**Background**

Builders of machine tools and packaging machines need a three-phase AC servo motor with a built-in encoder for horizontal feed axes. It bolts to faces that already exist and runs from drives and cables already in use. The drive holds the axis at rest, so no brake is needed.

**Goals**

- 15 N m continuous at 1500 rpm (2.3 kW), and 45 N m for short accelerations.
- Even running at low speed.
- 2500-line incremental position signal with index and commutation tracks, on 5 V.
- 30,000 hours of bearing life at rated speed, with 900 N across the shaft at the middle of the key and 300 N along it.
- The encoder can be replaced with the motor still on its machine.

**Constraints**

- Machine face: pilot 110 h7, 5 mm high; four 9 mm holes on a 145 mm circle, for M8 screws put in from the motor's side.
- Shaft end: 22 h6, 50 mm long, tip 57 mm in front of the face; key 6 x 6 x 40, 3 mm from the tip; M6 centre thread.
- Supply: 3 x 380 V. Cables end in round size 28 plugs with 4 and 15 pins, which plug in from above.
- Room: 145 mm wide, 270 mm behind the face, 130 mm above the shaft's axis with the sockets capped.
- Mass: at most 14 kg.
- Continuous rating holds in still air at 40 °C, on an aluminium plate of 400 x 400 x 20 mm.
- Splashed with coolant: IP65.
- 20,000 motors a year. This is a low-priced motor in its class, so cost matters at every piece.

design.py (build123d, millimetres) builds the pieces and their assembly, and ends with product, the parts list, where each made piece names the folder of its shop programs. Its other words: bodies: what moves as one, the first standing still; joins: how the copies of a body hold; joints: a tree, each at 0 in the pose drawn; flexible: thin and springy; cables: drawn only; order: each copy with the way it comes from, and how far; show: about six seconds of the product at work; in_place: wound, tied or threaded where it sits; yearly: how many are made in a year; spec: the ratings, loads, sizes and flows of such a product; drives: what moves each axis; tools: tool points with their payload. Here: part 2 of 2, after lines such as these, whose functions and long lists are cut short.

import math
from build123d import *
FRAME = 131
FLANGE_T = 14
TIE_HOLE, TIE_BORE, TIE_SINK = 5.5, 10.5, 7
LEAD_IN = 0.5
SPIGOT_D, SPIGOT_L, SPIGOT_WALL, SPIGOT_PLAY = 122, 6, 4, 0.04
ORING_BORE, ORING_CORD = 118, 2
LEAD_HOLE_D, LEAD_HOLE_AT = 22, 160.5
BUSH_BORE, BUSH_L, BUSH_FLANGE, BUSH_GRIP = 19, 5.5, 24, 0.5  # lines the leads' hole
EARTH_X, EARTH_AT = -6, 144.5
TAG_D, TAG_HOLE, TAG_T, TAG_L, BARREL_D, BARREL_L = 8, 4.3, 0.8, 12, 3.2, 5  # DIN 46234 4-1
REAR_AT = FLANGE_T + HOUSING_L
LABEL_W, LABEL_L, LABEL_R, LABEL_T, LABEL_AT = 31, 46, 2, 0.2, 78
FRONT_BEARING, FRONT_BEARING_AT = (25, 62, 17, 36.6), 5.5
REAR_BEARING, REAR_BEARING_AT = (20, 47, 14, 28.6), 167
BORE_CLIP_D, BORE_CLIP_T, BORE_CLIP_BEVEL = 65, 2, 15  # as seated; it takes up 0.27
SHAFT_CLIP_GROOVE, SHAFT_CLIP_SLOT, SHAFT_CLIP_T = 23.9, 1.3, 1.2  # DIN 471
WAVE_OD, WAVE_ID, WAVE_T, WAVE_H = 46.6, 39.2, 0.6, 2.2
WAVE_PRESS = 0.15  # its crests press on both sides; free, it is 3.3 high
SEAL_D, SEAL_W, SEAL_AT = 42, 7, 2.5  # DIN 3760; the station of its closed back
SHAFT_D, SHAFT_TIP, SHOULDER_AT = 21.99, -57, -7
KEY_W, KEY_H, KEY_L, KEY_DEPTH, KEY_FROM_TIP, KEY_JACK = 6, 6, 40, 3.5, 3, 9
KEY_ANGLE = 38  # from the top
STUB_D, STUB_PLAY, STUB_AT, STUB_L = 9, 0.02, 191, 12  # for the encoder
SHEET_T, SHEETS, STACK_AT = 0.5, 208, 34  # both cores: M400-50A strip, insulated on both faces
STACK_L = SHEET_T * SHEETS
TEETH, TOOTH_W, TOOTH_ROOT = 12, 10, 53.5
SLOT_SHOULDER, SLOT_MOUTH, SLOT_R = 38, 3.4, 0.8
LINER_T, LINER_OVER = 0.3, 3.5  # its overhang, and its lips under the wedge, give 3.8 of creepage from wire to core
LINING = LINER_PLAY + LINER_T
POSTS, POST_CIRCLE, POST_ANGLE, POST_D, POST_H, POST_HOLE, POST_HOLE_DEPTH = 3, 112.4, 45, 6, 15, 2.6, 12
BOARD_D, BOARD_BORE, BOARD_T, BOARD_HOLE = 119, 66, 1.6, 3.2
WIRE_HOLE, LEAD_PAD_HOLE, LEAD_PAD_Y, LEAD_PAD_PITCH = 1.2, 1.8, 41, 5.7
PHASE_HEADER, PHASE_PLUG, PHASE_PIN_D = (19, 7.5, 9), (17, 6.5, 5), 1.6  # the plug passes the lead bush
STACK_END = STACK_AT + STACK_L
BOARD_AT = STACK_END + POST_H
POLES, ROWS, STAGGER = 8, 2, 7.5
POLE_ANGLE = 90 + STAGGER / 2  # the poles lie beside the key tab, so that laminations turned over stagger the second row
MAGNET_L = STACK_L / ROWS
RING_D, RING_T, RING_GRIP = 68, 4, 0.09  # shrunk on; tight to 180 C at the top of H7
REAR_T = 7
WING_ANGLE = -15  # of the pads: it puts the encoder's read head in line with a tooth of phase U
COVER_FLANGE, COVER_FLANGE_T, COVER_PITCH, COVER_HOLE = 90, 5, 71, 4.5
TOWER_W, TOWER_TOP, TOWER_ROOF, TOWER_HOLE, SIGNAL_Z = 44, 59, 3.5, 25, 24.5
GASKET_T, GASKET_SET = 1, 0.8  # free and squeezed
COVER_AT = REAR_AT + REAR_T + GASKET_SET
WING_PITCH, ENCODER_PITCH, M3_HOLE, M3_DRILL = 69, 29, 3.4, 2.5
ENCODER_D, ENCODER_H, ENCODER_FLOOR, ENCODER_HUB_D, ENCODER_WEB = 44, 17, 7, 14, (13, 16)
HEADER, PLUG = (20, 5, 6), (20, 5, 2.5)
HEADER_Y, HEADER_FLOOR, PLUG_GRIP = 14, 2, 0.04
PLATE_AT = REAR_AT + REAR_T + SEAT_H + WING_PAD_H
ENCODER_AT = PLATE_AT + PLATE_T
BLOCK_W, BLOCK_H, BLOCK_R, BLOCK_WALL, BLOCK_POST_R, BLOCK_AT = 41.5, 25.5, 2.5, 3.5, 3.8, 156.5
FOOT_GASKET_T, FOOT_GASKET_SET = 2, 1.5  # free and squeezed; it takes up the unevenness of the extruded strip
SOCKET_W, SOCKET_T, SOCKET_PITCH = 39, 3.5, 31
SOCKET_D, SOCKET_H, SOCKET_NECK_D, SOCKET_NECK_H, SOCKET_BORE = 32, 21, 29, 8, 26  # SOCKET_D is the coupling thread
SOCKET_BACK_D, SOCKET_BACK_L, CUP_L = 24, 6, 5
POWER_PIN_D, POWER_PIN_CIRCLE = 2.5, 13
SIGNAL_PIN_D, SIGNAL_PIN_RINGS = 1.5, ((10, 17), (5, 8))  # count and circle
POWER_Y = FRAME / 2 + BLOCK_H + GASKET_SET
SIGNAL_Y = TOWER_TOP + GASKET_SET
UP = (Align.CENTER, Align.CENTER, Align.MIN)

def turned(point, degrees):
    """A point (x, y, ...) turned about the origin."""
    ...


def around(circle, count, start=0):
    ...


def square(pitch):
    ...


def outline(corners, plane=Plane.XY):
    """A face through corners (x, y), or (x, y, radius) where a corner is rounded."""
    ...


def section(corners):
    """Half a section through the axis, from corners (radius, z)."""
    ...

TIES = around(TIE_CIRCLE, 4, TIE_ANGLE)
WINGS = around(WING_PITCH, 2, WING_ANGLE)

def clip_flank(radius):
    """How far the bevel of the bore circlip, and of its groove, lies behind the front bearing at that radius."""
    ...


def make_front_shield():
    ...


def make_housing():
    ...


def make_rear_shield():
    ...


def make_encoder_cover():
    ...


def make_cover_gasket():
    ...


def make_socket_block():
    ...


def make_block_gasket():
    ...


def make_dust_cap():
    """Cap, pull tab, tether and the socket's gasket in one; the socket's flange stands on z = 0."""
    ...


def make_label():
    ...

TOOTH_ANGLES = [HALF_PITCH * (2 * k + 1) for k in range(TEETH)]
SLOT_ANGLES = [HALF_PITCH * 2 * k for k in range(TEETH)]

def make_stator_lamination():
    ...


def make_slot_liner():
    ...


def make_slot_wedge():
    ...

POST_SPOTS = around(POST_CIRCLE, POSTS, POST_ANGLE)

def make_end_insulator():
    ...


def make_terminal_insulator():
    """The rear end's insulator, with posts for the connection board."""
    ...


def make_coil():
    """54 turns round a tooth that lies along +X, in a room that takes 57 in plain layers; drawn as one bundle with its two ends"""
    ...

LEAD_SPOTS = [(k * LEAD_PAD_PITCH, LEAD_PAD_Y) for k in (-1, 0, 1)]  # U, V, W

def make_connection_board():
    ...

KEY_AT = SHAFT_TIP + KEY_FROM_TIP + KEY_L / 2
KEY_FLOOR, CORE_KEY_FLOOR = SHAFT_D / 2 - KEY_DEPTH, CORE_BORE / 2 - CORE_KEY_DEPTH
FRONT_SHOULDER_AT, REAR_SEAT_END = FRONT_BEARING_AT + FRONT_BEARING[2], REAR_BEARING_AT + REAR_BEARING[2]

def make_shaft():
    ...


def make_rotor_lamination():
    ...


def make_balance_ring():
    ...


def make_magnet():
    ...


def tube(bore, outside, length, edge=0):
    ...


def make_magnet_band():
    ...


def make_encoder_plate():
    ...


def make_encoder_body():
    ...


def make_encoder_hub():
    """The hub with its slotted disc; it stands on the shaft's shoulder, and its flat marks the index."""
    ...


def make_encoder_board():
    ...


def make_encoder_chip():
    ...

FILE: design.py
# ======================================================================== bought parts
POWER_PINS = around(POWER_PIN_CIRCLE, 4, 45)
SIGNAL_PINS = [spot for count, circle in SIGNAL_PIN_RINGS for spot in around(circle, count, 90)]


def plug_section(size, play):
    """The nose of the plug for a header of that size, with its key."""
    with BuildSketch() as shape:
        Rectangle(size[0] - 2 + play, size[1] - 2 + play)
        with Locations((3, size[1] / 2 - 1)):
            Rectangle(2 + play, 1 + play)
    return shape.sketch


def header(size, pins=()):
    with BuildPart() as shroud:
        Box(*size, align=UP)
        extrude(Plane.XY.offset(HEADER_FLOOR) * plug_section(size, 0), amount=size[2], mode=Mode.SUBTRACT)
        for x, _ in pins:
            with Locations((x, 0)):
                Hole(PHASE_PIN_D / 2)
    return shroud.part


def plug(size, grip, pins=()):
    nose = size[2] - HEADER_FLOOR
    with BuildPart() as body:
        extrude(plug_section(size, PLUG_GRIP), amount=nose)
        with Locations((0, 0, nose)):
            Box(*grip, align=UP)
        for x, _ in pins:
            with Locations((x, 0)):
                Cylinder(PHASE_PIN_D / 2, nose, align=UP, mode=Mode.SUBTRACT)
    return body.part


def make_phase_pin():
    """The header stands on z = 0."""
    with BuildPart() as contact:
        with Locations((0, 0, -BOARD_T - 1)):
            Cylinder(PHASE_PIN_D / 2, BOARD_T + PHASE_HEADER[2], align=UP)
        chamfer(contact.edges().filter_by(GeomType.CIRCLE), 0.3)
    return contact.part


def socket(pins, pin_d):
    r, neck = SOCKET_D / 2, SOCKET_NECK_D / 2
    with BuildPart() as shell:
        with BuildSketch():
            RectangleRounded(SOCKET_W, SOCKET_W, BLOCK_R + 0.5)
            with Locations(*square(SOCKET_PITCH)):
                Circle(M3_HOLE / 2, mode=Mode.SUBTRACT)
        extrude(amount=SOCKET_T)
        revolve(section([(0, -SOCKET_BACK_L), (SOCKET_BACK_D / 2 - LEAD_IN, -SOCKET_BACK_L), (SOCKET_BACK_D / 2, LEAD_IN - SOCKET_BACK_L),
                         (SOCKET_BACK_D / 2, 1), (neck, 1), (neck, SOCKET_NECK_H - 1), (r, SOCKET_NECK_H), (r, SOCKET_H - 1), (r - 1, SOCKET_H),
                         (SOCKET_BORE / 2, SOCKET_H), (SOCKET_BORE / 2, SOCKET_NECK_H), (0, SOCKET_NECK_H)]), axis=Axis.Z)
        with Locations((0, SOCKET_BORE / 2, SOCKET_NECK_H)):  # the key that clocks the plug
            Box(2.5, 3, SOCKET_H - SOCKET_NECK_H - 2, align=UP)
        with Locations(*pins):
            add(pin(pin_d), mode=Mode.SUBTRACT)
            Hole(pin_d / 2)
    return shell.part


def pin(diameter):
    r, end = diameter / 2, -SOCKET_BACK_L - CUP_L
    with BuildPart() as contact:
        revolve(section([(0, end + 3), (r - 0.3, end + 3), (r - 0.3, end), (r, end), (r, SOCKET_H - 4, 0.9 * r), (0, SOCKET_H - 4)]), axis=Axis.Z)
        Cylinder(r + 0.5, 2)  # the collar that the insert holds
    return contact.part


def bearing_ring(sizes, outer):
    """A shielded ball bearing's inner ring with its raceway, or its outer ring with balls and shields as one."""
    bore, outside, width, shoulder = sizes
    pitch, ball = (bore + outside) / 4, 0.145 * (outside - bore)
    with BuildPart() as ring:
        add(tube(shoulder + 0.5, outside, width, 0.3) if outer else tube(bore, shoulder, width))
        with Locations((0, 0, width / 2)):
            Torus(pitch, ball - 0.02 * outer, mode=Mode.ADD if outer else Mode.SUBTRACT)
    return ring.part


def make_lip_seal():
    r, h, w = FRONT_BEARING[0] / 2, (SEAL_D - FRONT_BEARING[0]) / 2, SEAL_W
    case = [(0.93, 0), (1, 0.1), (1, 0.9), (0.93, 1), (0.76, 1), (0.72, 0.95), (0.72, 0.28)]
    lip = [(0.3, 0.28), (0.25, 0.42), (0.3, 0.56), (0.3, 0.76), (0.36, 0.8), (0.36, 0.88), (0.3, 0.95), (0.23, 0.95), (0, 0.72), (0.205, 0.28), (0.22, 0)]
    with BuildPart() as seal:
        with BuildSketch(Plane.XZ):
            add(outline([(r + a * h, b * w) for a, b in case] + [(r + a * w, b * w) for a, b in lip]))
            with Locations((r + 0.34 * w, 0.66 * w)):
                Circle(0.07 * w)  # garter spring
        revolve(axis=Axis.Z)
    return seal.part


def make_o_ring():
    with BuildPart() as ring:
        Torus((ORING_BORE + ORING_CORD) / 2, ORING_CORD / 2)
    return ring.part


def make_wave_washer():
    wave, turns = (WAVE_H - WAVE_T) / 2 + WAVE_PRESS, [math.radians(10 * k) for k in range(36)]
    rims = [Edge.make_spline([(d / 2 * math.cos(a), d / 2 * math.sin(a), wave + wave * math.cos(3 * a)) for a in turns], periodic=True)
            for d in (WAVE_ID, WAVE_OD)]
    with BuildPart() as washer:
        extrude(Face.make_surface_from_curves(*rims), amount=WAVE_T, dir=(0, 0, 1))
    return washer.part


def make_bore_circlip():
    outer, lug, back, hole, gap = BORE_CLIP_D / 2, 7.3, 5.5, 2.5, 9
    reach, across = outer - lug + hole, gap / 2 + hole
    turn = math.asin(across / reach)
    with BuildPart() as ring:
        with BuildSketch() as flat:
            Circle(outer + back)
            with Locations((0, -0.2 * back)):
                Circle(outer - 0.8 * back, mode=Mode.SUBTRACT)
            with Locations(Rot(0, 0, math.degrees(turn)) * Pos(-gap / 4, -outer)):
                Rectangle(2 * hole + gap / 2, 2 * lug)
            mirror(about=Plane.YZ)
            Circle(outer, mode=Mode.INTERSECT)
            Rectangle(gap, 2 * outer, align=(Align.CENTER, Align.MAX), mode=Mode.SUBTRACT)
            fillet(flat.vertices(), 0.2 * back)
            with Locations(*[(side * across, -reach * math.cos(turn)) for side in (-1, 1)]):
                Circle(hole / 2, mode=Mode.SUBTRACT)
        extrude(amount=BORE_CLIP_T)
        heel, toe = outer - 2, outer + 1
        revolve(section([(heel, clip_flank(heel)), (toe, clip_flank(toe)), (toe, clip_flank(heel))]), axis=Axis.Z, mode=Mode.SUBTRACT)
    return ring.part


def make_shaft_circlip():
    inner, lug, back, hole, wide, gap = SHAFT_CLIP_GROOVE / 2, 4.4, 3, 2, 4, 4.2
    across = (gap + wide) / 2
    down = math.sqrt((inner + lug - hole) ** 2 - across**2)
    with BuildPart() as ring:
        with BuildSketch() as flat:
            with Locations((0, 0.2 * back)):
                Circle(inner + 0.8 * back)
            with Locations((-across, -0.6 * inner), (across, -0.6 * inner)):
                Rectangle(wide, inner + lug, align=(Align.CENTER, Align.MAX))
            Circle(inner + lug, mode=Mode.INTERSECT)
            Circle(inner, mode=Mode.SUBTRACT)
            Rectangle(gap, inner + 2 * lug, align=(Align.CENTER, Align.MAX), mode=Mode.SUBTRACT)
            fillet(flat.vertices(), 0.15 * back)
            with Locations((-across, -down), (across, -down)):
                Circle(hole / 2, mode=Mode.SUBTRACT)
        extrude(amount=SHAFT_CLIP_T)
    return ring.part


def make_key():
    with BuildPart() as key:
        with BuildSketch():
            SlotOverall(KEY_L, KEY_W, rotation=90)
        extrude(amount=KEY_H)
        chamfer(key.edges().filter_by(Plane.XY), 0.3)
        with Locations((0, KEY_L / 2 - KEY_JACK)):
            Hole(3 / 2)  # M3, for a jacking screw
    return key.part


def make_lead_bush():
    """Its flange lies on z = 0."""
    bore, r = BUSH_BORE / 2, (LEAD_HOLE_D + BUSH_GRIP) / 2
    with BuildPart() as bush:
        revolve(section([(bore, -BUSH_L, 0.5), (r, -BUSH_L, 0.8), (r, 0), (BUSH_FLANGE / 2, 0), (BUSH_FLANGE / 2, 1.2, 0.5), (bore, 1.2, 1)]), axis=Axis.Z)
    return bush.part


def make_earth_tag():
    mouth = Plane.YZ.offset(TAG_L)
    with BuildPart() as tag:
        with BuildSketch():
            Circle(TAG_D / 2)
            Rectangle(TAG_L, BARREL_D + 0.4, align=(Align.MIN, Align.CENTER))
            Circle(TAG_HOLE / 2, mode=Mode.SUBTRACT)
        extrude(amount=TAG_T)
        with BuildSketch(mouth):  # the crimp barrel
            with Locations((0, BARREL_D / 2 + 0.1)):
                Circle(BARREL_D / 2)
                Circle(BARREL_D / 2 - TAG_T, mode=Mode.SUBTRACT)
        extrude(amount=-BARREL_L)
    return tag.part


M3_WASHER, M4_WASHER, M5_WASHER = (5.6, 1), (7, 1.2), (8.8, 1.6)  # DIN 7980: outside, section


def spring_washer(outside, bar):
    with BuildPart() as washer:
        add(tube(outside - 2 * bar, outside, bar))
        with Locations(Location((outside / 2, 0, bar / 2), (30, 0, 0))):
            Box(outside / 2, 0.12 * bar + 0.1, 4 * bar, mode=Mode.SUBTRACT)
    return washer.part


def cap_screw(d, length):
    head, key = {4: (7, 3), 5: (8.5, 4)}[d]
    with BuildPart() as screw:
        revolve(section([(0, -length), (0.38 * d, -length), (d / 2, 0.12 * d - length), (d / 2, 0), (head / 2, 0), (head / 2, 0.9 * d),
                         (0.45 * head, d), (0, d)]), axis=Axis.Z)
        with BuildSketch(Plane.XY.offset(d)):
            RegularPolygon(key / 2, 6, major_radius=False)
        extrude(amount=-0.55 * d, mode=Mode.SUBTRACT)
    return screw.part


def pan_screw(d, length, head=5.6, point=0.36):
    tip, height = d / 2 - min(point, 0.4 * d), 2.4
    with BuildPart() as screw:
        revolve(section([(0, -length), (tip, -length), (d / 2, point - length), (d / 2, 0), (head / 2, 0), (head / 2, height, 1.3), (0, height)]),
                axis=Axis.Z)
        with BuildSketch(Plane.XY.offset(height)):
            Rectangle(d, 0.7)
            Rectangle(0.7, d)
        extrude(amount=-1.4, mode=Mode.SUBTRACT)
    return screw.part


# ======================================================================== places
MOTOR = Plane(origin=(0, 0, FRAME / 2), x_dir=(-1, 0, 0), z_dir=(0, 1, 0)).location
FLIP = Rot(0, 180, 0)


def at(station, x=0, y=0, turn=0):
    """On or beside the axis, with the piece's Z toward the rear."""
    return MOTOR * Pos(x, y, station) * Rot(0, 0, turn)


def on_top(station, height, x=0):
    """So high above the axis, with the piece's Z upward."""
    return Pos(-x, station, FRAME / 2 + height)


def spot(station, x=0, y=0):
    return [-x, station, FRAME / 2 + y]


POWER, SIGNAL = on_top(BLOCK_AT, POWER_Y), on_top(COVER_AT + SIGNAL_Z, SIGNAL_Y)
EARTH = on_top(EARTH_AT, FRAME / 2, EARTH_X) * Rot(0, 0, 180)
TIE_SEATS = [at(TIE_SINK, x, y) * FLIP for x, y in TIES] + [at(REAR_AT + REAR_T, x, y) for x, y in TIES]
COVER_SEATS = [at(COVER_AT + COVER_FLANGE_T, x, y) for x, y in square(COVER_PITCH)]
HUB_SEAT = at(STUB_AT + ENCODER_WEB[1])
SQUEEZE, FOOT_SQUEEZE = (GASKET_T - GASKET_SET) / 2, (FOOT_GASKET_T - FOOT_GASKET_SET) / 2
ORING_AT = (FLANGE_T + SPIGOT_L / 2, REAR_AT - SPIGOT_L / 2)
ENCODER_TOP = ENCODER_AT + ENCODER_H + BOARD_T
CHIP_ANGLES = (162, 216, 270, 324, 18)
HEADER_SEAT = at(ENCODER_TOP, turn=WING_ANGLE) * Pos(0, HEADER_Y)
BOARD_FACE = BOARD_AT + BOARD_T
CORE = at(STACK_AT, turn=-KEY_ANGLE)
MAGNET_SEATS = [(STACK_AT + row * MAGNET_L, POLE_ANGLE - KEY_ANGLE - row * STAGGER + k * 360 / POLES) for row in range(ROWS) for k in range(POLES)]

if __name__ == "__main__":
    stator_sheet, rotor_sheet, magnet, coil = make_stator_lamination(), make_rotor_lamination(), make_magnet(), make_coil()
    liner, wedge, phase_pin, ring = make_slot_liner(), make_slot_wedge(), make_phase_pin(), make_balance_ring()
    o_ring, dust_cap, chip, power_pin, signal_pin = make_o_ring(), make_dust_cap(), make_encoder_chip(), pin(POWER_PIN_D), pin(SIGNAL_PIN_D)
    frame_screw, cover_screw, board_screw = cap_screw(5, 20), cap_screw(4, 12), pan_screw(2.9, 9.5, 5.5, 2.3)
    block_screw, socket_screw, plate_screw, washer = pan_screw(3, 35), pan_screw(3, 10), pan_screw(3, 6), spring_washer(*M3_WASHER)
    lock_washer, frame_washer = spring_washer(*M4_WASHER), spring_washer(*M5_WASHER)
    assembly = Compound(children=[
        at(FLANGE_T) * make_housing(),  # Housing-1
        at(0) * make_front_shield(),  # Front shield-1
        at(REAR_AT) * make_rear_shield(),  # Rear shield-1
        at(COVER_AT) * make_encoder_cover(),  # Encoder cover-1
        at(REAR_AT + REAR_T - SQUEEZE) * make_cover_gasket(),  # Cover gasket-1
        *[at(station) * o_ring for station in ORING_AT],  # O-ring
        *[seat * frame_washer for seat in TIE_SEATS],  # Frame washer
        *[seat * Pos(0, 0, M5_WASHER[1]) * frame_screw for seat in TIE_SEATS],  # Frame screw
        *[seat * lock_washer for seat in (*COVER_SEATS, EARTH * Pos(0, 0, TAG_T), HUB_SEAT)],  # Lock washer
        *[seat * Pos(0, 0, M4_WASHER[1]) * cover_screw for seat in COVER_SEATS],  # Cover screw
        on_top(LABEL_AT, FRAME / 2) * make_label(),  # Label-1

        *[at(STACK_AT + k * SHEET_T) * stator_sheet for k in range(SHEETS)],  # Stator lamination
        *[at(STACK_AT - LINER_OVER, turn=angle) * liner for angle in SLOT_ANGLES],  # Slot liner
        *[at(STACK_AT + STACK_L / 2, turn=angle) * Pos(SLOT_SHOULDER + LINING, 0) * Rot(0, 90, 0) * wedge for angle in SLOT_ANGLES],  # Slot wedge
        at(STACK_AT, turn=90) * FLIP * make_end_insulator(),  # End insulator-1
        at(STACK_END) * make_terminal_insulator(),  # Terminal insulator-1
        *[at(STACK_AT + STACK_L / 2, turn=angle) * coil for angle in TOOTH_ANGLES],  # Coil
        at(BOARD_AT) * make_connection_board(),  # Connection board-1
        *[at(BOARD_FACE, x, y) * board_screw for x, y in POST_SPOTS],  # Board screw
        at(BOARD_FACE, 0, LEAD_PAD_Y) * header(PHASE_HEADER, LEAD_SPOTS),  # Phase header-1
        *[at(BOARD_FACE, x, y) * phase_pin for x, y in LEAD_SPOTS],  # Phase pin
        at(BOARD_FACE + HEADER_FLOOR, 0, LEAD_PAD_Y) * plug(PHASE_HEADER, PHASE_PLUG, LEAD_SPOTS),  # Phase plug-1

        at(0, turn=-KEY_ANGLE) * make_shaft(),  # Shaft-1
        at(KEY_AT, turn=-KEY_ANGLE) * Pos(0, KEY_FLOOR) * Rot(-90, 0, 0) * make_key(),  # Key-1
        *[CORE * Pos(0, 0, k * SHEET_T) * rotor_sheet for k in range(SHEETS // ROWS)],  # Rotor lamination
        *[CORE * Pos(0, 0, (k + 1) * SHEET_T) * FLIP * rotor_sheet for k in range(SHEETS // ROWS, SHEETS)],  # Rotor lamination
        *[at(station) * ring for station in (STACK_AT - RING_T, STACK_END)],  # Balance ring
        *[at(station, turn=angle) * magnet for station, angle in MAGNET_SEATS],  # Magnet
        at(STACK_AT) * make_magnet_band(),  # Magnet band-1

        at(FRONT_BEARING_AT) * bearing_ring(FRONT_BEARING, outer=False),  # Front bearing inner ring-1
        at(FRONT_BEARING_AT) * bearing_ring(FRONT_BEARING, outer=True),  # Front bearing outer ring-1
        at(REAR_BEARING_AT) * bearing_ring(REAR_BEARING, outer=False),  # Rear bearing inner ring-1
        at(REAR_BEARING_AT) * bearing_ring(REAR_BEARING, outer=True),  # Rear bearing outer ring-1
        at(FRONT_SHOULDER_AT) * make_bore_circlip(),  # Bore circlip-1
        at(FRONT_BEARING_AT - SHAFT_CLIP_T) * make_shaft_circlip(),  # Shaft circlip-1
        at(REAR_SEAT_END - WAVE_PRESS) * make_wave_washer(),  # Wave washer-1
        at(SEAL_AT) * FLIP * make_lip_seal(),  # Lip seal-1

        at(PLATE_AT, turn=WING_ANGLE) * make_encoder_plate(),  # Encoder plate-1
        at(ENCODER_AT, turn=WING_ANGLE) * make_encoder_body(),  # Encoder body-1
        at(STUB_AT, turn=-KEY_ANGLE) * make_encoder_hub(),  # Encoder hub-1
        at(ENCODER_AT + ENCODER_H) * make_encoder_board(),  # Encoder board-1
        *[at(ENCODER_TOP, turn=WING_ANGLE + angle) * Pos(HEADER_Y, 0) * chip for angle in CHIP_ANGLES],  # Encoder chip
        HEADER_SEAT * header(HEADER),  # Encoder header-1
        HEADER_SEAT * Pos(0, 0, HEADER_FLOOR) * plug(HEADER, PLUG),  # Encoder plug-1
        HUB_SEAT * Pos(0, 0, M4_WASHER[1]) * cap_screw(4, 12),  # Encoder screw-1
        *[at(PLATE_AT, x, y) * FLIP * plate_screw for x, y in around(ENCODER_PITCH, 2, 90 + WING_ANGLE)],  # Plate screw
        *[at(ENCODER_AT, x, y) * plate_screw for x, y in WINGS],  # Plate screw

        on_top(BLOCK_AT, FRAME / 2 - FOOT_SQUEEZE) * make_block_gasket(),  # Block gasket-1
        on_top(BLOCK_AT, FRAME / 2) * make_socket_block(),  # Socket block-1
        on_top(LEAD_HOLE_AT, FRAME / 2) * make_lead_bush(),  # Lead bush-1
        POWER * socket(POWER_PINS, POWER_PIN_D),  # Power socket-1
        *[POWER * Pos(x, y) * power_pin for x, y in POWER_PINS],  # Power pin
        SIGNAL * socket(SIGNAL_PINS, SIGNAL_PIN_D),  # Signal socket-1
        *[SIGNAL * Pos(x, y) * signal_pin for x, y in SIGNAL_PINS],  # Signal pin
        *[seat * dust_cap for seat in (POWER, SIGNAL)],  # Dust cap
        *[seat * Pos(x, y, SOCKET_T) * washer for seat in (POWER, SIGNAL) for x, y in square(SOCKET_PITCH)],  # Socket washer
        *[POWER * Pos(x, y, SOCKET_T + M3_WASHER[1]) * block_screw for x, y in square(SOCKET_PITCH)],  # Block screw
        *[SIGNAL * Pos(x, y, SOCKET_T + M3_WASHER[1]) * socket_screw for x, y in square(SOCKET_PITCH)],  # Socket screw
        EARTH * make_earth_tag(),  # Earth tag-1
        EARTH * Pos(0, 0, TAG_T + M4_WASHER[1]) * cap_screw(4, 8),  # Earth screw-1
    ])


# ======================================================================== product
def copies(name, last, first=1):
    return [f"{name}-{k}" for k in range(first, last + 1)]


def put(names, way, travel):
    return {"put": [names] if isinstance(names, str) else names, "from": way, "travel": travel}


def lead(diameter, colour, *points):
    return {"d": diameter, "finish": f"{colour} rubber", "through": [["frame", place, way] for place, way in points]}


FRONT, BACK, ABOVE, BELOW, LEFT, RIGHT = [0, -1, 0], [0, 1, 0], [0, 0, 1], [0, 0, -1], [-1, 0, 0], [1, 0, 0]
STATOR_SHEETS, ROTOR_SHEETS = copies("Stator lamination", SHEETS), copies("Rotor lamination", SHEETS)
COILS, LINERS, WEDGES, MAGNETS = copies("Coil", TEETH), copies("Slot liner", TEETH), copies("Slot wedge", TEETH), copies("Magnet", ROWS * POLES)
PHASE_PINS = copies("Phase pin", len(LEAD_SPOTS))
ENCODER = "optical servo encoder, 2500 lines with index and U V W tracks, 5 V 0.2 A, hollow shaft 9 with flat, rated 120 C"
FRONT_BALL_BEARING = "deep groove ball bearing 6305-2Z/C3, 25 x 62 x 17, polyurea grease for 160 C"
REAR_BALL_BEARING = "deep groove ball bearing 6204-2Z/C3, 20 x 47 x 14, polyurea grease for 160 C"
POWER_SOCKET = "round flange socket YD28, 4 pins, 500 V 25 A, flange bare underneath"
PHASE_SOCKET = "keyed board header, 3 ways, pitch 5.7, 600 V 23 A, 150 C"
SIGNAL_SOCKET = "round flange socket YD28, 15 pins, 250 V 5 A"
POWER_CUPS, SIGNAL_CUPS = POWER_Y - SOCKET_BACK_L - CUP_L, SIGNAL_Y - SOCKET_BACK_L - CUP_L
PLUG_AT, PHASE_PLUG_AT = ENCODER_TOP + HEADER[2] + PLUG[2], BOARD_FACE + PHASE_HEADER[2] + PHASE_PLUG[2]
LEAD_D, LEAD_BEND, HARNESS_D, HARNESS_BEND = 2.2, 7, 4, 12.5


def radial(angle):
    return [-math.cos(math.radians(angle)), 0, math.sin(math.radians(angle))]


def cup(k):
    return spot(BLOCK_AT + POWER_PINS[k][1], -POWER_PINS[k][0], POWER_CUPS)


def phase_lead(colour, k, pad):
    """From the phase plug up through the bush to the socket; its bow gives the plug its stroke."""
    (x, y), back, r = pad, PHASE_PLUG_AT, LEAD_BEND
    return lead(LEAD_D, colour, (spot(back, x, y), BACK), (spot(back + r, x, y + r), ABOVE), (spot(back, x, y + 2 * r), FRONT),
                (spot(back - r, x, y + 3 * r), ABOVE), (cup(k), ABOVE))


def earth_lead():
    """Its slack lies round the wall of the block, and lets the socket be held aside while the earth screw is driven."""
    x, y, far, r = EARTH_X + TAG_L, (FRAME + BARREL_D) / 2, 2 * BLOCK_AT - EARTH_AT, LEAD_BEND
    return lead(LEAD_D, "#9ab82a", (spot(EARTH_AT, x, y), LEFT), (spot(EARTH_AT + r, x + r, y + 2), BACK), (spot(far - r, x + r, y + 3), BACK),
                (spot(far, x, y + 3), RIGHT), (spot(far, -x, y + 3), RIGHT), (spot(far - r, -x - r, y + 3), FRONT), (cup(3), ABOVE))


def harness():
    """Its loop behind the encoder lets the cover come off before the plug is drawn."""
    (x, top), r = turned((0, HEADER_Y), WING_ANGLE), HARNESS_BEND
    back, y = PLUG_AT + r, top - r
    return lead(HARNESS_D, "black", (spot(PLUG_AT, x, top), BACK), (spot(back, x, y), BELOW), (spot(back, x + r, y - r), LEFT), (spot(back, x + 2 * r, y), ABOVE),
                (spot(COVER_AT + SIGNAL_Z + SIGNAL_PIN_RINGS[1][1] / 2, 0, SIGNAL_CUPS), [0.2, -0.2, 0.95]))


product = {
    "name": "AC servo motor 130ST-M15015 with encoder",
    "yearly": 20000,
    "pieces": {
        "Housing": {"folder": "housing", "material": "aluminium 6063-T6", "finish": "black anodised aluminium"},
        # Painted black but for its machined faces
        "Front shield": {"folder": "front_shield", "material": "aluminium A380", "finish": "bright aluminium", "inside": "black paint"},
        "Rear shield": {"folder": "rear_shield", "material": "aluminium A380", "finish": "black paint"},
        "Encoder cover": {"folder": "encoder_cover", "material": "aluminium A380", "finish": "black paint"},
        "Socket block": {"folder": "socket_block", "material": "aluminium A380", "finish": "black paint"},
        "Cover gasket": {"folder": "cover_gasket", "material": "rubber HNBR", "finish": "black rubber"},
        "Block gasket": {"folder": "block_gasket", "material": "rubber HNBR", "finish": "black rubber"},
        "Dust cap": {"folder": "dust_cap", "material": "rubber HNBR", "finish": "#2c2e34 rubber"},
        "Label": {"folder": "label", "material": "PET", "finish": "white plastic"},
        "Stator lamination": {"folder": "stator_lamination", "material": "electrical steel M400-50A", "finish": "steel"},
        "Slot liner": {"folder": "slot_liner", "material": "PET", "finish": "white plastic"},
        "Slot wedge": {"folder": "slot_wedge", "material": "PET", "finish": "#d8cfa8 plastic"},
        "End insulator": {"folder": "end_insulator", "material": "PPS-GF40", "finish": "#e6e0cc plastic"},
        "Terminal insulator": {"folder": "terminal_insulator", "material": "PPS-GF40", "finish": "#e6e0cc plastic"},
        "Connection board": {"folder": "connection_board", "material": "FR4", "finish": "green plastic"},
        "Shaft": {"folder": "shaft", "material": "steel C45", "finish": "bright steel"},
        "Rotor lamination": {"folder": "rotor_lamination", "material": "electrical steel M400-50A", "finish": "steel"},
        "Balance ring": {"folder": "balance_ring", "material": "aluminium 6061-T6", "finish": "aluminium"},
        "Encoder plate": {"folder": "encoder_plate", "material": "stainless spring steel 301", "finish": "stainless steel", "flexible": True},
        "Coil": {"bought": "enamelled copper winding wire 0.95, grade 2, class F, 14.4 m for 54 turns", "material": "copper", "finish": "copper", "grams": 93},
        "Magnet": {"bought": "NdFeB arc magnet N42UH 22 x 4 x 52, nickel plated", "material": "neodymium", "finish": "nickel", "grams": 28},
        "Magnet band": {"bought": "glass fibre banding tape with epoxy, 0.25 thick", "material": "glass fibre", "finish": "#c9c08a plastic", "grams": 11},
        "Front bearing inner ring": {"bought": FRONT_BALL_BEARING, "material": "bearing steel 100Cr6", "finish": "bright steel", "grams": 60},
        "Front bearing outer ring": {"bought": FRONT_BALL_BEARING, "material": "bearing steel 100Cr6", "finish": "bright steel", "grams": 170},
        "Rear bearing inner ring": {"bought": REAR_BALL_BEARING, "material": "bearing steel 100Cr6", "finish": "bright steel", "grams": 30},
        "Rear bearing outer ring": {"bought": REAR_BALL_BEARING, "material": "bearing steel 100Cr6", "finish": "bright steel", "grams": 80},
        "Bore circlip": {"bought": "bevelled bore circlip 62 x 2, 15 degree edge, groove 66", "material": "spring steel", "finish": "blackened spring steel", "grams": 11.5},
        "Shaft circlip": {"bought": "shaft circlip DIN 471 25 x 1.2, groove 23.9 x 1.3", "material": "spring steel", "finish": "blackened spring steel", "grams": 1.8},
        "Wave washer": {"bought": "wave spring washer for bearing 6204, 46.6 x 39.2 x 0.6, 3.3 free, 90 N at 2.2", "material": "spring steel", "finish": "bright steel",
                        "grams": 2.3, "flexible": True},
        "Lip seal": {"bought": "rotary shaft seal 25 x 42 x 7, type A, fkm", "material": "rubber FKM", "finish": "black rubber", "grams": 13},
        "O-ring": {"bought": "ORING 118x2", "material": "rubber FKM"},
        "Key": {"bought": "parallel key DIN6885 A 6 x 6 x 40 with M3 jacking hole, steel C45", "material": "steel C45", "finish": "bright steel", "grams": 10.6},
        "Encoder body": {"bought": ENCODER, "material": "aluminium", "finish": "aluminium", "grams": 45,
                         "threads": [{"male": False, "d": 3, "pitch": 0.5, "from": [x, y, 0], "to": [x, y, ENCODER_FLOOR]} for x, y in around(ENCODER_PITCH, 2, 90)]},
        "Encoder hub": {"bought": ENCODER, "material": "brass", "finish": "brass", "grams": 18},
        "Encoder board": {"bought": ENCODER, "material": "FR4", "finish": "green plastic", "grams": 5},
        "Encoder chip": {"bought": ENCODER, "material": "plastic", "finish": "black plastic", "grams": 0.2},
        "Encoder header": {"bought": ENCODER, "material": "plastic", "finish": "black plastic", "grams": 1},
        "Encoder plug": {"bought": "keyed crimp plug, 15 ways, for the encoder harness", "material": "PA6", "finish": "white plastic", "grams": 1},
        "Phase header": {"bought": PHASE_SOCKET, "material": "PPS-GF40", "finish": "black plastic", "grams": 1},
        "Phase pin": {"bought": PHASE_SOCKET, "material": "copper, tinned", "finish": "tinned", "grams": 0.2},
        "Phase plug": {"bought": "keyed crimp plug, 3 ways, pitch 5.7, 600 V 23 A, 150 C", "material": "PPS-GF40", "finish": "black plastic", "grams": 2.5},
        "Power socket": {"bought": POWER_SOCKET, "material": "zinc", "finish": "black paint", "grams": 48},
        "Power pin": {"bought": POWER_SOCKET, "material": "brass", "finish": "silver", "grams": 1.1},
        "Signal socket": {"bought": SIGNAL_SOCKET, "material": "zinc", "finish": "black paint", "grams": 48},
        "Signal pin": {"bought": SIGNAL_SOCKET, "material": "brass", "finish": "gold", "grams": 0.4},
        "Earth tag": {"bought": "crimp ring terminal DIN 46234 4-1, for M4 and 1 mm2", "material": "copper, tinned", "finish": "tinned", "grams": 0.65},
        "Lead bush": {"bought": "flanged silicone rubber cable bush for a 22 mm hole, bore 19", "material": "silicone", "finish": "black rubber", "grams": 1},
        "Frame washer": {"bought": "spring lock washer M5, DIN 7980, square section, 5.1 x 8.8 x 1.6", "material": "zinc steel", "finish": "zinc steel", "grams": 0.4},
        "Lock washer": {"bought": "spring lock washer M4, DIN 7980, square section, 4.1 x 7 x 1.2", "material": "zinc steel", "finish": "zinc steel", "grams": 0.19},
        "Socket washer": {"bought": "spring lock washer M3, DIN 7980, square section, 3.1 x 5.6 x 1", "material": "zinc steel", "finish": "zinc steel", "grams": 0.1},
        "Frame screw": {"bought": "ISO4762 M5x20", "finish": "zinc steel"},
        "Cover screw": {"bought": "ISO4762 M4x12", "finish": "zinc steel"},
        "Encoder screw": {"bought": "ISO4762 M4x12"},
        "Earth screw": {"bought": "ISO4762 M4x8", "finish": "zinc steel"},
        "Block screw": {"bought": "ISO7045 M3x35", "finish": "zinc steel"},
        "Socket screw": {"bought": "ISO7045 M3x10", "finish": "zinc steel"},
        "Plate screw": {"bought": "ISO7045 M3x6"},
        "Board screw": {"bought": "TAPPING 2.9x9.5"},
    },
    "bodies": {
        "frame": ["Housing-1"],
        "rotor": ["Shaft-1", "Key-1", *ROTOR_SHEETS, *copies("Balance ring", 2), *MAGNETS, "Magnet band-1", "Front bearing inner ring-1",
                  "Rear bearing inner ring-1", "Shaft circlip-1", "Encoder hub-1", "Lock washer-6", "Encoder screw-1"],
    },

    "joins": [
        # The stator pack is laser-welded in its notches and shrunk into the housing at 180 C
        *[[a, b, "weld"] for a, b in zip(STATOR_SHEETS, STATOR_SHEETS[1:])],
        *[[sheet, "Housing-1", "press"] for sheet in STATOR_SHEETS],
        # Varnish bonds the wound stator throughout, and each magnet is glued to all laminations under it; one is named for all
        ["End insulator-1", STATOR_SHEETS[0], "glue"], ["Terminal insulator-1", STATOR_SHEETS[-1], "glue"],
        *[[coil, liner, "glue"] for coil, liner in zip(COILS, LINERS)],
        *[[wedge, liner, "glue"] for wedge, liner in zip(WEDGES, LINERS)],
        *[[liner, STATOR_SHEETS[SHEETS // 2], "glue"] for liner in LINERS],
        *[[part, "Connection board-1", "solder"] for part in COILS + PHASE_PINS],
        *[[sheet, "Shaft-1", "press"] for sheet in ROTOR_SHEETS + copies("Balance ring", 2)],
        *[[magnet, ROTOR_SHEETS[(2 * (k // POLES) + 1) * SHEETS // (2 * ROWS)], "glue"] for k, magnet in enumerate(MAGNETS)],
        *[["Magnet band-1", magnet, "glue"] for magnet in MAGNETS],
        ["Front bearing inner ring-1", "Shaft-1", "press"], ["Rear bearing inner ring-1", "Shaft-1", "press"],
        ["Front bearing outer ring-1", "Front shield-1", "glue"],  # retaining compound for 180 C, against creep in the warm seat
        ["Bore circlip-1", "Front shield-1", "snap"], ["Shaft circlip-1", "Shaft-1", "snap"],
        ["Key-1", "Shaft-1", "press"], ["Lip seal-1", "Front shield-1", "press"],
        ["Lead bush-1", "Housing-1", "press"], ["Label-1", "Housing-1", "glue"],
        ["Encoder plug-1", "Encoder header-1", "press"], ["Phase plug-1", "Phase header-1", "press"],  # each held by its contacts and a catch
    ],
    "joints": [{"name": "shaft", "type": "hinge", "on": "frame", "moves": "rotor", "at": spot(0), "axis": FRONT}],
    "drives": [{"joint": "shaft", "by": ["Coil-1", "Magnet-1"], "rated": 15, "peak": 45, "speed": 9000, "brake": False}],
    "tools": [{"on": "Shaft-1", "at": spot(KEY_AT), "payload_kg": 90}],
    # Power: 3 x 380 V from the drive in its cabinet, 6 A rated, 21 A peak, through the power socket (25 A) and three leads of 1 mm2
    #   to the phase plug (23 A) on the connection board, whose pours join four coils in series for each phase and form the star.
    #   The fourth pin earths the housing, by 1 mm2 and a crimped ring terminal. Leads and harness are insulated with silicone, for 180 C.
    #   Hot, the winding gives 2.5 N m an ampere and takes 270 V at rated load and speed; the peak torque holds to about 1200 rpm.
    #   Fuses and the winding's overload trip are the drive's.
    # Encoder: 5 V, 0.2 A from the drive, through the signal socket and a harness of 15 cores: A, B, Z, U, V, W as pairs, 5 V, 0 V, screen.
    # There is no brake, fan or stop button on the motor: the cabinet's stop circuit opens the drive's contactor.
    "cables": [*[phase_lead(*way) for way in zip(("red", "blue", "black"), (0, 2, 1), LEAD_SPOTS)], earth_lead(), harness()],
    "order": [
        {"group": "board", "steps": [{"put": ["Connection board-1"]}, put(["Phase header-1", *PHASE_PINS], BACK, 10)]},
        {"group": "stator", "steps": [
            {"put": STATOR_SHEETS[:1]}, *[put(sheet, BACK, 5) for sheet in STATOR_SHEETS[1:]],
            put(LINERS, BACK, 115), put("End insulator-1", FRONT, 10), put("Terminal insulator-1", BACK, 10),
            {"put": COILS, "in_place": "wound"}, put(WEDGES, FRONT, 125),
            put("@board", BACK, 10), put(copies("Board screw", POSTS), BACK, 15)]},
        {"group": "front end", "steps": [
            {"put": ["Front shield-1"]}, put(["Front bearing inner ring-1", "Front bearing outer ring-1"], BACK, 30),
            put("Bore circlip-1", BACK, 15), put("O-ring-1", BACK, 20)]},
        {"group": "rotor", "steps": [
            # The laminations are pressed on as one pack
            {"put": ["Shaft-1"]}, put("Balance ring-2", FRONT, 205), *[put(sheet, FRONT, 205) for sheet in ROTOR_SHEETS[::-1]],
            put("Balance ring-1", FRONT, 100), *[put(magnet, radial(angle), 10) for magnet, (_, angle) in zip(MAGNETS, MAGNET_SEATS)],
            {"put": ["Magnet band-1"], "in_place": "wound"},
            put("@front end", FRONT, 95), put("Shaft circlip-1", FRONT, 70),
            put(["Rear bearing inner ring-1", "Rear bearing outer ring-1"], BACK, 40)]},
        {"group": "rear end", "steps": [{"put": ["Rear shield-1"]}, put("O-ring-2", FRONT, 20), put("Wave washer-1", FRONT, 25)]},
        {"group": "encoder", "steps": [
            {"put": ["Encoder body-1", "Encoder hub-1", "Encoder board-1", "Encoder header-1", *copies("Encoder chip", len(CHIP_ANGLES))]},
            put("Encoder plate-1", FRONT, 10), put(copies("Plate screw", 2), FRONT, 15)]},  # all plate screws with threadlocker
        # Each dust cap hangs aside on its tether until its socket is screwed down
        {"group": "cover", "steps": [
            {"put": ["Encoder cover-1"]}, put("Dust cap-2", ABOVE, 30),
            put(["Signal socket-1", *copies("Signal pin", len(SIGNAL_PINS))], ABOVE, 40),
            put(copies("Socket washer", 8, 5), ABOVE, 30), put(copies("Socket screw", 4), ABOVE, 35)]},
        # The stator rides on a mandrel, whose blade in a slot mouth and pins in the housing's screw holes clock it within a degree
        {"put": ["Housing-1"]}, put("@stator", FRONT, 160), put("Lead bush-1", ABOVE, 10),
        # The power socket comes with its leads, earth tag and plug; the plug drops through the bush and is pushed home from the open rear
        put("Earth tag-1", ABOVE, 10), put("Lock washer-5", ABOVE, 15), put("Earth screw-1", ABOVE, 20),
        put("Block gasket-1", ABOVE, 15), put("Socket block-1", ABOVE, 20), put("Dust cap-1", ABOVE, 30),
        put(["Power socket-1", *copies("Power pin", 4)], ABOVE, 40), put(copies("Socket washer", 4), ABOVE, 30), put(copies("Block screw", 4), ABOVE, 60),
        put("Phase plug-1", BACK, 30),
        put("@rotor", FRONT, 200), put(copies("Frame washer", 4), FRONT, 15), put(copies("Frame screw", 4), FRONT, 30),
        put("@rear end", BACK, 45), put(copies("Frame washer", 8, 5), BACK, 10), put(copies("Frame screw", 8, 5), BACK, 30),
        put("Lip seal-1", FRONT, 70), put("Key-1", radial(90 - KEY_ANGLE), 15),
        put("@encoder", BACK, 25), put("Lock washer-6", BACK, 15), put("Encoder screw-1", BACK, 25),
        # Phasing: key tab and flat bring the index within 3 degrees of a pole that phase U attracts. Direct current from U to V and W locks the rotor,
        # the encoder's body is turned in the wings' slots to the index and the edge of track U, and the wings are screwed down.
        put(copies("Plate screw", 4, 3), BACK, 35), put("Encoder plug-1", BACK, 10),
        put("Cover gasket-1", BACK, 40), put("@cover", BACK, 45), put(copies("Lock washer", 4), BACK, 55), put(copies("Cover screw", 4), BACK, 65),
        put("Label-1", ABOVE, 10),
    ],
    "show": [{"move": {"shaft": 90}, "seconds": 1}, {"move": {"shaft": -90}, "seconds": 1},
             {"move": {"shaft": 1080}, "seconds": 2.5}, {"move": {"shaft": 0}, "seconds": 2}],
    "spec": {
        "grams": 12500,
        "size": [FRAME, 297, 180], "volts": 380, "watts": 2300, "ip": 65,
        "mates": [["Front shield-1", "PCD 145"]],
        "loads": [{"on": "Shaft-1", "newtons": 900, "way": BELOW, "at": spot(KEY_AT)},
                  {"on": "Shaft-1", "newtons": 300, "way": BACK, "at": spot(SHAFT_TIP)}, {"joint": "shaft", "newton_metres": 45}],
    },
}
